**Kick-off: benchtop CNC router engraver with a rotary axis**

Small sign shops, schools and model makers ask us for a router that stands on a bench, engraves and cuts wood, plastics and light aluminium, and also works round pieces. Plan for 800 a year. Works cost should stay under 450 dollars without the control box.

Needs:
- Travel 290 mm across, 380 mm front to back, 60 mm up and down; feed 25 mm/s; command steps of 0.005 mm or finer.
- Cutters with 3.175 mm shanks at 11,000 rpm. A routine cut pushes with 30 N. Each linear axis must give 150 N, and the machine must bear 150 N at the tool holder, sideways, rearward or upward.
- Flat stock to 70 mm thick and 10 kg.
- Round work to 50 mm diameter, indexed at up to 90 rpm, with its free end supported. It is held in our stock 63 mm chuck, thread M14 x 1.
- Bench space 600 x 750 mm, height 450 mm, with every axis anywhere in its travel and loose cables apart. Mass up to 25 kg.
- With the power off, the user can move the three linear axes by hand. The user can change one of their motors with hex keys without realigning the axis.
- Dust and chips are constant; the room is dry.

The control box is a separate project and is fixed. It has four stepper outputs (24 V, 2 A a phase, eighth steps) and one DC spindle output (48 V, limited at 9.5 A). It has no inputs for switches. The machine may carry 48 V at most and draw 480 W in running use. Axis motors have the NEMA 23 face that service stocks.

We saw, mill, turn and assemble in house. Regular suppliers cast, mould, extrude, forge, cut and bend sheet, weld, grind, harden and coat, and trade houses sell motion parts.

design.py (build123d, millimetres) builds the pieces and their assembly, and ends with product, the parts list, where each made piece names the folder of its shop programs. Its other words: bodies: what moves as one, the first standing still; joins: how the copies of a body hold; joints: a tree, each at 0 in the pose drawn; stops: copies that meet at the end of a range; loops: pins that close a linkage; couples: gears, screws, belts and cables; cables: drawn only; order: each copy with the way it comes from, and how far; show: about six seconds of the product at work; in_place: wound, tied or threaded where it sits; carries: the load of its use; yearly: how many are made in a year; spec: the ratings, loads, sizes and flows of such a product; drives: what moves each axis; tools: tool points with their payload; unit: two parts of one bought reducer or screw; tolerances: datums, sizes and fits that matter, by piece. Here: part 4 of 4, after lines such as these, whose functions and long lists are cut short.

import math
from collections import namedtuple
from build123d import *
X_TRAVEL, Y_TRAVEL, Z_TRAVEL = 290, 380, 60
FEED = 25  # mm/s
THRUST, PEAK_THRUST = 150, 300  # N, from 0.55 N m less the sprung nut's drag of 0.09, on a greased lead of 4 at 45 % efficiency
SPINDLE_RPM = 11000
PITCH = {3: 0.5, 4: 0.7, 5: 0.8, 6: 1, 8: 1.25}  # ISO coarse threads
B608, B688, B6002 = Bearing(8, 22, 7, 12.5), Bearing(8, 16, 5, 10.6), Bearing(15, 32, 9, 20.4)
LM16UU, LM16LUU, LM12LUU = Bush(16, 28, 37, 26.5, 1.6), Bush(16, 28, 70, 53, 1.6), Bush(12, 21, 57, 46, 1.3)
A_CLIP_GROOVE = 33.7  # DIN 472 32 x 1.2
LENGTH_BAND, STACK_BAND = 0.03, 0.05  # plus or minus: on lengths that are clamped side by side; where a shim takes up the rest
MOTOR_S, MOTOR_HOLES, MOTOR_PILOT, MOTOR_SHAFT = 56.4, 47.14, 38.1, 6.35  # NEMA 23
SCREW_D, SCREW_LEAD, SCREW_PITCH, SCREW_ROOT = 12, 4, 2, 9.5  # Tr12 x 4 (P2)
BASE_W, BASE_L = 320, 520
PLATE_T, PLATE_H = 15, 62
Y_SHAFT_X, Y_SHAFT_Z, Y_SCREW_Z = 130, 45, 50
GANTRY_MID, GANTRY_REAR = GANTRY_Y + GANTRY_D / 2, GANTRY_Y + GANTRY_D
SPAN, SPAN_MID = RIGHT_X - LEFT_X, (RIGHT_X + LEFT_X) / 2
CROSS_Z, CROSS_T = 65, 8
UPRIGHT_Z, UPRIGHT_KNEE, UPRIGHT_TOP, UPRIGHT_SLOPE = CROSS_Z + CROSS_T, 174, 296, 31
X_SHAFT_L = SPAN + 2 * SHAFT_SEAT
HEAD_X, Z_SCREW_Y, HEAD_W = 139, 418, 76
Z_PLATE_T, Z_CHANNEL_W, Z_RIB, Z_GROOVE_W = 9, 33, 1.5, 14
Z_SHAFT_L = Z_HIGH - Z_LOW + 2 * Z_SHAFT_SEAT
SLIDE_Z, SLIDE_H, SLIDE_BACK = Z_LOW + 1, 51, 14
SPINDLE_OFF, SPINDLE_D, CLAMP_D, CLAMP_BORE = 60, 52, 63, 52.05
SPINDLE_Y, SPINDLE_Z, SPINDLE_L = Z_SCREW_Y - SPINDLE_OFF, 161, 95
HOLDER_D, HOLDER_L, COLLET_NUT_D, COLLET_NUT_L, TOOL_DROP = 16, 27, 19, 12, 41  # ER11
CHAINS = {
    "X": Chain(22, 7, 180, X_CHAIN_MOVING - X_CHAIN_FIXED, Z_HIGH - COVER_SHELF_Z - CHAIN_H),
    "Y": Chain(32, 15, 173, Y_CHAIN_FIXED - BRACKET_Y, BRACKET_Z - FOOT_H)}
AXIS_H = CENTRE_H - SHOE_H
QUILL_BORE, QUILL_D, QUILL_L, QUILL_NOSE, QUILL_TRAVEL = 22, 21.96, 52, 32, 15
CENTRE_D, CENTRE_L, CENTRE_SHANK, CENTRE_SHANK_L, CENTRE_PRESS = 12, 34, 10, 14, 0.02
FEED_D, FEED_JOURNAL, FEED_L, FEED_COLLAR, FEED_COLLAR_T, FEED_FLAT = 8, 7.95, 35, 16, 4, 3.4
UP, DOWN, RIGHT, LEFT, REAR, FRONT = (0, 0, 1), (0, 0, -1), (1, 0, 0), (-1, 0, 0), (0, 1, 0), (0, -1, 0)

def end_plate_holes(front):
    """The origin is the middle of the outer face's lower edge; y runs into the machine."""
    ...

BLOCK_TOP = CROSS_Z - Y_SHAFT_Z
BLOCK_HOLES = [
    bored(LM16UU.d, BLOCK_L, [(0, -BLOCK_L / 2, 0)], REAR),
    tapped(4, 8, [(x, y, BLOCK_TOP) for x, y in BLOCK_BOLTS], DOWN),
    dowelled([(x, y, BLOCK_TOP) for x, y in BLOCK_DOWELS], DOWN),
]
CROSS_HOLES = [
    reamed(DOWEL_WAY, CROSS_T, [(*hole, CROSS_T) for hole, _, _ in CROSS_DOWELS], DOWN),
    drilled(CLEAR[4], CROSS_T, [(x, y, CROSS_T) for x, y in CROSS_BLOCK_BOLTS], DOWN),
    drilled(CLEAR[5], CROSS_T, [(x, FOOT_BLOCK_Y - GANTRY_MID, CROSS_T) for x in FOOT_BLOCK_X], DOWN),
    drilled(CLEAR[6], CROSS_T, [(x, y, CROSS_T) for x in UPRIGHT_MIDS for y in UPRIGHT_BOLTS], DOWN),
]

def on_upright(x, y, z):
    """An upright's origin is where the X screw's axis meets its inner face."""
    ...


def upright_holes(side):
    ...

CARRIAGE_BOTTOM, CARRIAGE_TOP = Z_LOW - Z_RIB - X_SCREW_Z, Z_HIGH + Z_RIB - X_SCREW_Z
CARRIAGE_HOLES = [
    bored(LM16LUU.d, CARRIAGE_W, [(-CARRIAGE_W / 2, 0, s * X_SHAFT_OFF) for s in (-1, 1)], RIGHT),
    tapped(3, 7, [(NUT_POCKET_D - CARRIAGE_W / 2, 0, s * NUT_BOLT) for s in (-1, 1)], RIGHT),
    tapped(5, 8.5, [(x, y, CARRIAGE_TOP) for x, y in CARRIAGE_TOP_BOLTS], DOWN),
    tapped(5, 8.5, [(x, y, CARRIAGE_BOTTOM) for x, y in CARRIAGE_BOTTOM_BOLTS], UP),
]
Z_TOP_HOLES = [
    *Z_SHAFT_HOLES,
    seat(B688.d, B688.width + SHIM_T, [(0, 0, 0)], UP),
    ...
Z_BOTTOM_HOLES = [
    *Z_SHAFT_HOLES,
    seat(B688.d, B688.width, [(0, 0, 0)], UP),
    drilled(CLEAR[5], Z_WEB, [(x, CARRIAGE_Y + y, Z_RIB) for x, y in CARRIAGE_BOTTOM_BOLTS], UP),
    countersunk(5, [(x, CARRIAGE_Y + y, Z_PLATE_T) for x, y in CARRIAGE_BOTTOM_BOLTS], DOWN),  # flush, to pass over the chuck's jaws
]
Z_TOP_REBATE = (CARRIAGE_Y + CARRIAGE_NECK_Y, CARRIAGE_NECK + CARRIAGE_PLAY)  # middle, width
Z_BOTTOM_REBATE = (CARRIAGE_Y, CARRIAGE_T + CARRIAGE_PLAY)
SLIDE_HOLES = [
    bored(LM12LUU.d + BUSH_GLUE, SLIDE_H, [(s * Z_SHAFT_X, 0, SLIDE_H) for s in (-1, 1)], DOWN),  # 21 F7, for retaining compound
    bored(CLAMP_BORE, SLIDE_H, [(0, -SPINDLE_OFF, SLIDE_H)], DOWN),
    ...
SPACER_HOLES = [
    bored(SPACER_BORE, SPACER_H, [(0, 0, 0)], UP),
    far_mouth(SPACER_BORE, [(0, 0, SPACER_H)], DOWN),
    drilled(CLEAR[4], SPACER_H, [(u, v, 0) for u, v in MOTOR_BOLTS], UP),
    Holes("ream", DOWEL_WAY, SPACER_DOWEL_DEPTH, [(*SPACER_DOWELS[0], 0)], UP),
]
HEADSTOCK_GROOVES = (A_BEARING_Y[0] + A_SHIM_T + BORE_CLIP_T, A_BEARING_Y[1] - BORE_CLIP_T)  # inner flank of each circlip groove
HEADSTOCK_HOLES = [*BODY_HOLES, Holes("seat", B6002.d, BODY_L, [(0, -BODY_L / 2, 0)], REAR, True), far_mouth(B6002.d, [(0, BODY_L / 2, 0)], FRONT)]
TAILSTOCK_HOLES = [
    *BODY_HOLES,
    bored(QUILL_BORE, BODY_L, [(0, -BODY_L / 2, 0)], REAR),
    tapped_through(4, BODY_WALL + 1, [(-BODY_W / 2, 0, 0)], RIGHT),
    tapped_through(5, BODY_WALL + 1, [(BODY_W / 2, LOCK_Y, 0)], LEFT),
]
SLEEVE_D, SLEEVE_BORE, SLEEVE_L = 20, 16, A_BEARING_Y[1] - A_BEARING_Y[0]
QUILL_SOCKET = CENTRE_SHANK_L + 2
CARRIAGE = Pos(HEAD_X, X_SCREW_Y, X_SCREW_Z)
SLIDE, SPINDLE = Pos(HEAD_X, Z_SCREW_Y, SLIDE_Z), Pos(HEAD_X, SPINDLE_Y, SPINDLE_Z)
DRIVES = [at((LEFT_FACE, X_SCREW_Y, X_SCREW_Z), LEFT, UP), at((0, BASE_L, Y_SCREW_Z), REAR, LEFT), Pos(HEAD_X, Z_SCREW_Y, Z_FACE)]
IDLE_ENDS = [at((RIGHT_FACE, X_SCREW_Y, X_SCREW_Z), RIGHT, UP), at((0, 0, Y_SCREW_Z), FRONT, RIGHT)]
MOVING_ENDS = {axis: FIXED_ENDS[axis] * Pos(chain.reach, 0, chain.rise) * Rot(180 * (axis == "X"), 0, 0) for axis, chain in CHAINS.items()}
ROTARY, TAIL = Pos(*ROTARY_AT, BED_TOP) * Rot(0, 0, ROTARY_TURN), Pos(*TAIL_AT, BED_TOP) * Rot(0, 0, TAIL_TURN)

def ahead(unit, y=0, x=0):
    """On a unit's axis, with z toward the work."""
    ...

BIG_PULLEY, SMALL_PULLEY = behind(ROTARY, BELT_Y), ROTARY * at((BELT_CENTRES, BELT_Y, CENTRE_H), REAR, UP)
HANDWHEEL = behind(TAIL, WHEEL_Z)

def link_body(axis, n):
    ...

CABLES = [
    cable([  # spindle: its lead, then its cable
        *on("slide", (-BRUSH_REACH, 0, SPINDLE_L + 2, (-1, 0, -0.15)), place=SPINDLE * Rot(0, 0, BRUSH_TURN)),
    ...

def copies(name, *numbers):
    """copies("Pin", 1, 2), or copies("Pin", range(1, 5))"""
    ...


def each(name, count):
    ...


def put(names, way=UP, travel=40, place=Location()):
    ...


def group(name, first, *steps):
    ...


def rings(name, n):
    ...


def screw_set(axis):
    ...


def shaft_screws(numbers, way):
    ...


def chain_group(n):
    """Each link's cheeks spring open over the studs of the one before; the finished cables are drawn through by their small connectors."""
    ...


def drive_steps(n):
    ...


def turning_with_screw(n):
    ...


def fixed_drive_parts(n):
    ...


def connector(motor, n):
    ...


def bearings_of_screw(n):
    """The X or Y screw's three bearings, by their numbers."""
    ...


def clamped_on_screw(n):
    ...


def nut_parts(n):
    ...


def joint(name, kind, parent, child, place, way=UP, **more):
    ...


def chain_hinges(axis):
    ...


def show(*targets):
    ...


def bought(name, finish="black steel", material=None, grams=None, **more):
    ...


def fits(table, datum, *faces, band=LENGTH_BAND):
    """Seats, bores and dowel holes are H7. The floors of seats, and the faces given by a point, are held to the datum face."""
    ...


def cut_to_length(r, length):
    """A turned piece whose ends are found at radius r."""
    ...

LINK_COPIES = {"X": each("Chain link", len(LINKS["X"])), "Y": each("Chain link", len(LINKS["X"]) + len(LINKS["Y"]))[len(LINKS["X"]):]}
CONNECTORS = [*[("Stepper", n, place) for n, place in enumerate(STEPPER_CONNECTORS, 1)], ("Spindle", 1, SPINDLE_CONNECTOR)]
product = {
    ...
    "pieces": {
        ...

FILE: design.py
        **{name: bought(size) for size, names in {
            "ISO4762 M3x10": ["Nut screw with thread lock"], "ISO4762 M4x10": ["Cover top screw", "Bracket screw", "Clip screw"],
            "ISO4762 M4x12": ["Plate screw"],
            "ISO4762 M4x16": ["Block screw"], "ISO4762 M4x20": ["Base screw"], "ISO4762 M4x45": ["Motor screw"], "ISO4762 M5x10": ["Foot screw"],
            "ISO4762 M5x16": ["Foot block screw", "Carriage upper screw"], "ISO4762 M5x20": ["Brace screw", "Beam screw"],
            "ISO4762 M6x16": ["Rail screw"], "ISO4762 M6x20": ["Upright screw"], "ISO4762 M6x25": ["Shaft screw"], "ISO4762 M6x30": ["T-bolt"],
            "ISO7380 M4x8": ["Tray screw"], "ISO7380 M4x10": ["Bed screw"],
            "ISO10642 M3x6": ["Chain screw with thread lock"],
            "ISO10642 M5x16": ["Z shaft upper screw", "Z shaft lower screw", "Carriage lower screw"],
            "ISO4026 M3x6": ["Handwheel set screw with thread lock"],
            "ISO4026 M3x8": ["Knob set screw"],
            "ISO4026 M4x6": ["Coupling set screw with thread lock", "Small pulley set screw with thread lock"],
            "ISO4026 M4x16": ["Large pulley set screw with thread lock", "Key screw with thread lock"],
            "ISO7089 M4": ["Tray washer"], "ISO7089 M6": ["Shaft washer", "T-bolt washer"]}.items() for name in names},
        **{name: bought(size, "zinc steel") for name, size in {
            "Pinch screw": "ISO4762 M5x30", "Pinch washer": "ISO7089 M5", "End washer": "ISO7089 M8", "End nut": "ISO10511 M8",
            "Cover rear screw": "ISO7045 M4x10", "Rotary motor nut": "ISO10511 M4"}.items()},
        "Rotary motor screw": bought("ISO7045 M4x20", "brass"),
    },
    "bodies": {
        "frame": ["Front plate-1"],
        "gantry": [
            "Cross plate-1", *each("Bearing block", 2), *each("Y ball bush", 4), *each("Bush circlip", 4), "Nut block-1", *nut_parts(2),
            *each("Block screw", 12), *copies("Dowel", range(7, 11)), "Left upright-1", "Right upright-1", *each("Upright screw", 4),
            *each("Foot block", 2), *each("Brace screw", 2), *each("Foot block screw", 2),
            "Beam-1", *each("Beam screw", 4), *each("X shaft", 2), *copies("Shaft washer", range(5, 9)), *copies("Shaft screw", range(5, 9)),
            "Cover-1", *each("Cover top screw", 2), *each("Cover rear screw", 4), "Chain bracket-1", *each("Bracket screw", 2),
            *copies("Screw bearing outer ring", *bearings_of_screw(1)), *fixed_drive_parts(1),
            "Chain fixed end-1", *LINK_COPIES["X"][:CHAINS["X"].lying],
            "Chain moving end-2", *copies("Chain screw with thread lock", 1, 2, 7, 8), *copies("Cable tie", 1, 4)],
        "carriage": [
            "Carriage-1", *each("X ball bush", 2), *each("X bush circlip", 4), *nut_parts(1), "Z top plate-1", "Z bottom plate-1",
            *each("Carriage lower screw", 4), *each("Carriage upper screw", 2), "Z bearing shim-1", "Cable tie-3",
            *each("Z shaft", 2), *each("Z shaft lower screw", 2), *each("Z shaft upper screw", 2), *each("Z bearing outer ring", 2),
            *fixed_drive_parts(3), "Chain moving end-1", *copies("Chain screw with thread lock", 3, 4),
            *each("Cable clip", 2), *each("Clip screw", 2), *connector("Spindle", 1)],
        "slide": [
            "Z slide-1", *each("Z ball bush", 2), *each("Z bush circlip", 2), *nut_parts(3),
            *each("Pinch washer", 2), *each("Pinch screw", 2), "Spindle motor-1"],
        "spindle": ["Spindle shaft-1", "Spindle fan-1", "Collet-1", "Collet nut-1"],
        "x screw": [*turning_with_screw(1), *clamped_on_screw(1)],
        "y screw": [*turning_with_screw(2), *clamped_on_screw(2)],
        "z screw": [*turning_with_screw(3), *each("Z bearing inner ring", 2)],
        "rotary spindle": ["Rotary spindle-1", *each("Rotary bearing inner ring", 2), "Bearing sleeve-1", "Bearing nut-1", "Large pulley-1",
            "Large pulley set screw with thread lock-1"],
        "rotary rotor": ["Rotary motor shaft-1", "Small pulley-1", "Small pulley set screw with thread lock-1"],
        "quill": ["Quill-1", "Centre-1"],
        "handwheel": ["Feed screw-1", "Handwheel-1", "Handwheel set screw with thread lock-1", "Handle-1"],
        **{link_body(axis, n): [name] for axis in "XY" for n, name in enumerate(LINK_COPIES[axis], 1) if n > CHAINS[axis].lying},
    },
    "joins": [
        *[[f"Dowel-{n}", holder, "press"] for holder, numbers in {
            "Left upright-1": (1, 2, 7), "Rear plate-1": (3, 4), "Z top plate-1": (5, 6), "Right upright-1": (8,), "Bearing block-2": (9, 10)}.items()
            for n in numbers],
        *[[bush, "Z slide-1", "glue"] for bush in each("Z ball bush", 2)],
        *[[ring_, "Z lead screw-1", "press"] for ring_ in each("Z bearing inner ring", 2)],
        *[[tie, end, "tie"] for tie, end in zip(each("Cable tie", 4), (*each("Chain fixed end", 2), *each("Chain moving end", 2)))],
        *[[*connector(motor, n), "snap"] for motor, n, _ in CONNECTORS],
        ["Spindle motor-1", "Z slide-1", "clamp"],
        ["Centre-1", "Quill-1", "press"],
        *[[name, "Bed plank-2", "rests"] for name in (
            "Chuck body-1", *each("Outside jaw", 3), *each("Tommy bar", 2), "Mains plug-1", "Mains connector-1", "Twist tie-1")],
    ],
    "joints": [
        joint("y", "slide", "frame", "gantry", Pos(0, GANTRY_MID, Y_SCREW_Z), REAR, range=[-Y_TRAVEL, 0]),
        joint("x", "slide", "gantry", "carriage", CARRIAGE, RIGHT, range=[-X_TRAVEL, 0], after={"z": Z_TRAVEL}),  # with the spindle lifted
        joint("z", "slide", "carriage", "slide", SLIDE, range=[0, Z_TRAVEL]),
        joint("spindle", "hinge", "slide", "spindle", SPINDLE, DOWN),
        joint("a", "hinge", "frame", "rotary spindle", ahead(ROTARY)),
        joint("x screw", "hinge", "gantry", "x screw", IDLE_ENDS[0]),
        joint("y screw", "hinge", "frame", "y screw", DRIVES[1]),
        joint("z screw", "hinge", "carriage", "z screw", DRIVES[2]),
        joint("rotary rotor", "hinge", "frame", "rotary rotor", SMALL_PULLEY),
        joint("handwheel", "hinge", "frame", "handwheel", HANDWHEEL, range=[-360 * QUILL_TRAVEL / PITCH[FEED_D], 0]),
        joint("quill", "slide", "frame", "quill", ahead(TAIL), range=[0, QUILL_TRAVEL], holds_by=["Lock screw-1", "Quill-1"]),
        *chain_hinges("X"), *chain_hinges("Y"),
    ],
    "loops": [
        {"between": [link_body(axis, CHAINS[axis].links), body], "at": list(MOVING_ENDS[axis].position), "axis": list(way)}
        for axis, body, way in (("X", "carriage", FRONT), ("Y", "gantry", LEFT))],
    "stops": [{"joint": "quill", "at": end, "between": ["Quill-1", "Key screw with thread lock-1"]} for end in (0, QUILL_TRAVEL)],
    "couples": [
        *[{"follows": f"{axis.lower()} screw", "drive": axis.lower(), "ratio": -360 / SCREW_LEAD, "between": screw_set(axis)[:2], "unit": True}
            for axis in "XYZ"],
        {"follows": "rotary rotor", "drive": "a", "between": ["Small pulley-1", "Large pulley-1"], "belt": "Belt-1"},
        {"follows": "quill", "drive": "handwheel", "ratio": -PITCH[FEED_D] / 360, "between": ["Quill-1", "Feed screw-1"], "left": True},
    ],
    "drives": [
        *[{"joint": axis, "by": [f"Stepper motor-{n}", f"Stepper shaft-{n}"], "rated": THRUST, "peak": PEAK_THRUST, "speed": FEED,
            "brake": False} for n, axis in enumerate("xyz", 1)],
        {"joint": "spindle", "by": ["Spindle motor-1", "Spindle shaft-1"], "rated": 0.26, "peak": 0.29, "speed": 6 * SPINDLE_RPM, "brake": False},
        {"joint": "a", "by": ["Rotary motor-1", "Rotary motor shaft-1"], "rated": 1.6, "peak": 2.7, "speed": 540, "brake": False},
    ],
    "tools": [{"on": "Collet nut-1", "at": [HEAD_X, SPINDLE_Y, SPINDLE_Z - TOOL_DROP], "payload_kg": 3}],
    "cables": CABLES,
    "carries": [{"on": each("Bed plank", 2), "newtons": 100}],
    "order": [
        {"put": ["Front plate-1"]},
        put("Stop block-1", REAR), put(each("Y shaft", 2), REAR), *shaft_screws((1, 2, 9, 10), FRONT),
        *[step for n in (1, 2) for step in (
            group(f"bearing block {n}", f"Bearing block-{n}", put(f"Bush circlip-{2 * n}", REAR, 10),
                  put(f"Y ball bush-{2 * n}", FRONT, 85), put(f"Y ball bush-{2 * n - 1}", FRONT, 45), put(f"Bush circlip-{2 * n - 1}", FRONT, 10),
                  *[put(copies("Dowel", 9, 10), UP, 10)] * (n == 2)),
            put(f"@bearing block {n}", REAR, 110))],
        group("y drive", "Nut block-1", put(screw_set("Y"), REAR, BASE_L), put(copies("Nut screw with thread lock", 3, 4), REAR, 15),
            put(rings("Screw bearing", 6), FRONT), put("Screw shim-2", FRONT)),
        put("@y drive", REAR, 30),
        put("Rear plate-1", REAR), *shaft_screws((3, 4), REAR), put(rings("Screw bearing", 3), REAR), put("Screw circlip-2", REAR, 15),
        put(rings("Screw bearing", 4), FRONT), put("End washer-2", FRONT), put("End nut-2", FRONT),
        put(each("Side rail", 2), DOWN, 50), put(each("Rail screw", 4), DOWN),
        put(each("Rubber foot", 4), DOWN), put(each("Foot screw", 4), DOWN),
        put("Cross plate-1"), put(each("Block screw", 12)), put("Bed plank-1"), put("Bed plank-2"), put(each("Bed screw", 12)),
        group(
            "gantry", "Left upright-1",
            put("Foot block-1", RIGHT), put("Brace screw-1", LEFT), put("Chain bracket-1", RIGHT), put(each("Bracket screw", 2), RIGHT),
            put(each("X shaft", 2), RIGHT), *shaft_screws((5, 6), LEFT),
            group("carriage", "Carriage-1", put(copies("X bush circlip", 3, 4), RIGHT, 10), put(each("X ball bush", 2), LEFT, 80),
                put(copies("X bush circlip", 1, 2), LEFT, 10), put(screw_set("X"), LEFT, 110),
                put(copies("Nut screw with thread lock", 1, 2), LEFT, 20), put(rings("Screw bearing", 5), RIGHT), put("Screw shim-1", RIGHT)),
            put("@carriage", RIGHT, 100), put("Beam-1", FRONT), put(copies("Beam screw", 1, 2), LEFT),
            put("Right upright-1", RIGHT), put(copies("Beam screw", 3, 4), RIGHT), *shaft_screws((7, 8), RIGHT),
            put(rings("Screw bearing", 1), LEFT), put("Screw circlip-1", LEFT, 15),
            put(rings("Screw bearing", 2), RIGHT), put("End washer-1", RIGHT), put("End nut-1", RIGHT), put(copies("Dowel", 7, 8), DOWN, 10),
            group("bottom plate", "Z bottom plate-1", put(each("Z shaft", 2)), put(each("Z shaft lower screw", 2), DOWN)),
            put("@bottom plate", DOWN, 135), put(each("Carriage lower screw", 4), DOWN), put("Foot block-2", LEFT), put("Brace screw-2", RIGHT),
            group(
                "slide", "Z slide-1",
                *[step for n in (1, 2) for step in (
                    group(f"z bush {n}", f"Z ball bush-{n}", put(f"Z bush circlip-{n}", UP, 10)), put(f"@z bush {n}", UP, 60))],
                put(screw_set("Z"), UP, 70), put(copies("Nut screw with thread lock", 5, 6)),
                put(rings("Z bearing", 1), DOWN), put(rings("Z bearing", 2))),
            put("@slide", UP, 135),
            put("Cover-1", REAR), put(each("Cover top screw", 2)), put(each("Cover rear screw", 4), REAR),
            put("Z bearing shim-1"), put("Z top plate-1"), put(each("Carriage upper screw", 2)), put(each("Z shaft upper screw", 2))),
        put("@gantry", UP, 120), put(each("Upright screw", 4), DOWN, 25), put(each("Foot block screw", 2), DOWN, 25),
        put("Chain tray-1", DOWN), put(each("Tray washer", 4), DOWN), put(each("Tray screw", 4), DOWN),
        put(["Spindle motor-1", "Spindle shaft-1", "Spindle fan-1"], UP, 115), put(each("Pinch washer", 2), FRONT),
        put(each("Pinch screw", 2), FRONT),
        put("Collet-1", DOWN, 19), put("Collet nut-1", DOWN, 15),
        *drive_steps(1), *drive_steps(2), *drive_steps(3),
        chain_group(1), put("@X chain", REAR),
        put(copies("Chain screw with thread lock", 1, 2), UP, 20), put(copies("Chain screw with thread lock", 3, 4), DOWN, 20),
        chain_group(2), {"put": ["@Y chain"], "path": [[0, -50, 0], [-50, 0, 0]]}, put(copies("Chain screw with thread lock", 5, 6, 7, 8), UP, 20),
        {"put": each("Cable tie", 4), "in_place": "tied"},
        put(each("Cable clip", 2), LEFT), put(each("Clip screw", 2), UP, 12), put([*each("Stepper plug", 4), "Spindle plug-1"]),
        put([*each("Stepper cable sleeve", 4), "Spindle cable sleeve-1"], FRONT, 15),
        *[step for motor, n, place in CONNECTORS for step in (
            group(f"{motor} connector {n}", connector(motor, n)[1], put(connector(motor, n)[0], DOWN, 8, place)),
            put(f"@{motor} connector {n}", REAR, 20, place))],
        {"put": ["Spiral wrap-1"], "in_place": "wound"},
        put(copies("T-nut", 1, 2), REAR, 250), put(copies("T-nut", 3, 4), FRONT, 230),
        group(
            "rotary unit", "Headstock-1", put("Rotary circlip-1", FRONT, 15, ROTARY), put("Rotary circlip-2", REAR, 15, ROTARY),
            put("Rotary shim-1", FRONT, 20, ROTARY), put(rings("Rotary bearing", 1), FRONT, 20, ROTARY), put("Bearing sleeve-1", REAR, 55, ROTARY),
            put(rings("Rotary bearing", 2), REAR, 20, ROTARY),
            put("Rotary spindle-1", REAR, 100, ROTARY), put("Bearing nut-1", FRONT, 40, ROTARY),
            put("Slotted base-1", DOWN), put(copies("Base screw", range(1, 5)), DOWN),
            put("Motor plate-1", FRONT, 40, ROTARY), put(copies("Plate screw", range(1, 5)), FRONT, 20, ROTARY),
            put(["Rotary motor-1", "Rotary motor shaft-1", "Rotary motor leads-1"], REAR, 30, ROTARY),
            put(each("Rotary motor screw", 4), FRONT, 25, ROTARY), put(each("Rotary motor nut", 4), REAR, 60, ROTARY),
            group("belt drive", ["Large pulley-1", "Small pulley-1"], {"put": ["Belt-1"], "in_place": "wound"}),
            put("@belt drive", FRONT, 30, ROTARY),  # both pulleys slide on with the belt round them, while the motor is slack
            put("Large pulley set screw with thread lock-1", RIGHT, 20, ROTARY), put("Small pulley set screw with thread lock-1", UP, 10)),
        put("@rotary unit", UP, 10), put(copies("T-bolt washer", 1, 2), UP, 10), put(copies("T-bolt", 1, 2), UP, 35),
        group(
            "tailstock", "Tailstock body-1", put("Slotted base-2", DOWN), put(copies("Base screw", range(5, 9)), DOWN),
            group("quill", "Quill-1", put("Centre-1", REAR, 20, TAIL), put("Feed screw-1", FRONT, 30, TAIL)), put("@quill", FRONT, 100, TAIL),
            put("Key screw with thread lock-1", LEFT, 25, TAIL), put("Lock screw-1", RIGHT, 25, TAIL),
            put("Tailstock end plate-1", FRONT, 30, TAIL), put(copies("Plate screw", range(5, 9)), FRONT, 20, TAIL),
            put("Handwheel-1", FRONT, 20, TAIL), put("Handwheel set screw with thread lock-1", RIGHT, 10, TAIL), put("Handle-1", FRONT, 12, TAIL)),
        put("@tailstock"), put(copies("T-bolt washer", 3, 4), UP, 10), put(copies("T-bolt", 3, 4), UP, 35),
        put(["Chuck body-1", "Chuck scroll-1", *each("Chuck jaw", 3)]), put(each("Outside jaw", 3)), put(each("Tommy bar", 2)),
        put(["Mains plug-1", "Mains plug pins-1", "Mains connector-1"]), put("Twist tie-1"),
    ],
    "show": show(
        ({"z": Z_TRAVEL}, 0.7), ({"x": -150}, 0.8), ({"y": -330}, 1.4), ({"z": 0}, 0.6),
        ({"y": -355}, 0.4), ({"x": -280}, 0.9), ({"y": -330}, 0.4), ({"z": Z_TRAVEL, "a": 360}, 1.2)),
    "tolerances": {
        **{name: fits(end_plate_holes(name == "Front plate"), (BASE_W / 4, PLATE_T, PLATE_H / 4), band=STACK_BAND)
            for name in ("Front plate", "Rear plate")},
        **{name: fits(upright_holes(side), on_upright(0, GANTRY_MID, UPRIGHT_KNEE)) for name, side in (("Left upright", -1), ("Right upright", 1))},
        "Bearing block": fits(BLOCK_HOLES, (0, 0, BLOCK_TOP)), "Cross plate": fits(CROSS_HOLES, (0, 0, CROSS_T)),
        "Motor spacer": fits(SPACER_HOLES, (0, MOTOR_HOLES / 2, 0)),
        "Beam": fits([], (-SPAN / 2, 0, 0), (SPAN / 2, 0, 0)), "X shaft": cut_to_length(LM16LUU.bore / 3, X_SHAFT_L),
        "Carriage": fits(CARRIAGE_HOLES, (0, 0, CARRIAGE_BOTTOM), (0, 0, CARRIAGE_TOP)), "Z shaft": cut_to_length(LM12LUU.bore / 3, Z_SHAFT_L),
        "Z top plate": fits(Z_TOP_HOLES, (0, Z_TOP_REBATE[0], Z_RIB)), "Z bottom plate": fits(Z_BOTTOM_HOLES, (0, Z_BOTTOM_REBATE[0], Z_RIB)),
        "Z slide": fits(SLIDE_HOLES, (0, -SPINDLE_OFF / 3, SLIDE_H)),
        "Headstock": fits(HEADSTOCK_HOLES, (0, 0, -AXIS_H), *[((B6002.d + A_CLIP_GROOVE) / 4, y, 0) for y in HEADSTOCK_GROOVES],
            band=STACK_BAND),
        "Bearing sleeve": cut_to_length((SLEEVE_D + SLEEVE_BORE) / 4, SLEEVE_L), "Tailstock body": fits(TAILSTOCK_HOLES, (0, 0, -AXIS_H)),
        "Rotary spindle": {"features": [{"at": [0, 0, 0], "d": B6002.bore, "size": "js6", "ra": 0.8}]},
        "Quill": {"features": [{"at": [0, 0, QUILL_NOSE - QUILL_SOCKET / 2], "d": CENTRE_SHANK, "size": "JS6"}]},
        "Centre": {"features": [{"at": [0, 0, -CENTRE_SHANK_L / 2], "d": CENTRE_SHANK + CENTRE_PRESS, "size": "js5"}]},
    },
    "spec": {
        "grams": 20300,  # an estimate, without the control box
        "volts": 48, "watts": 480, "mates": [["Motor spacer-1", "NEMA 23"], ["Rotary spindle-1", "M14x1"]],
        "loads": [{"on": "Collet nut-1", "newtons": THRUST, "way": list(way)} for way in (UP, RIGHT, REAR)]},
}
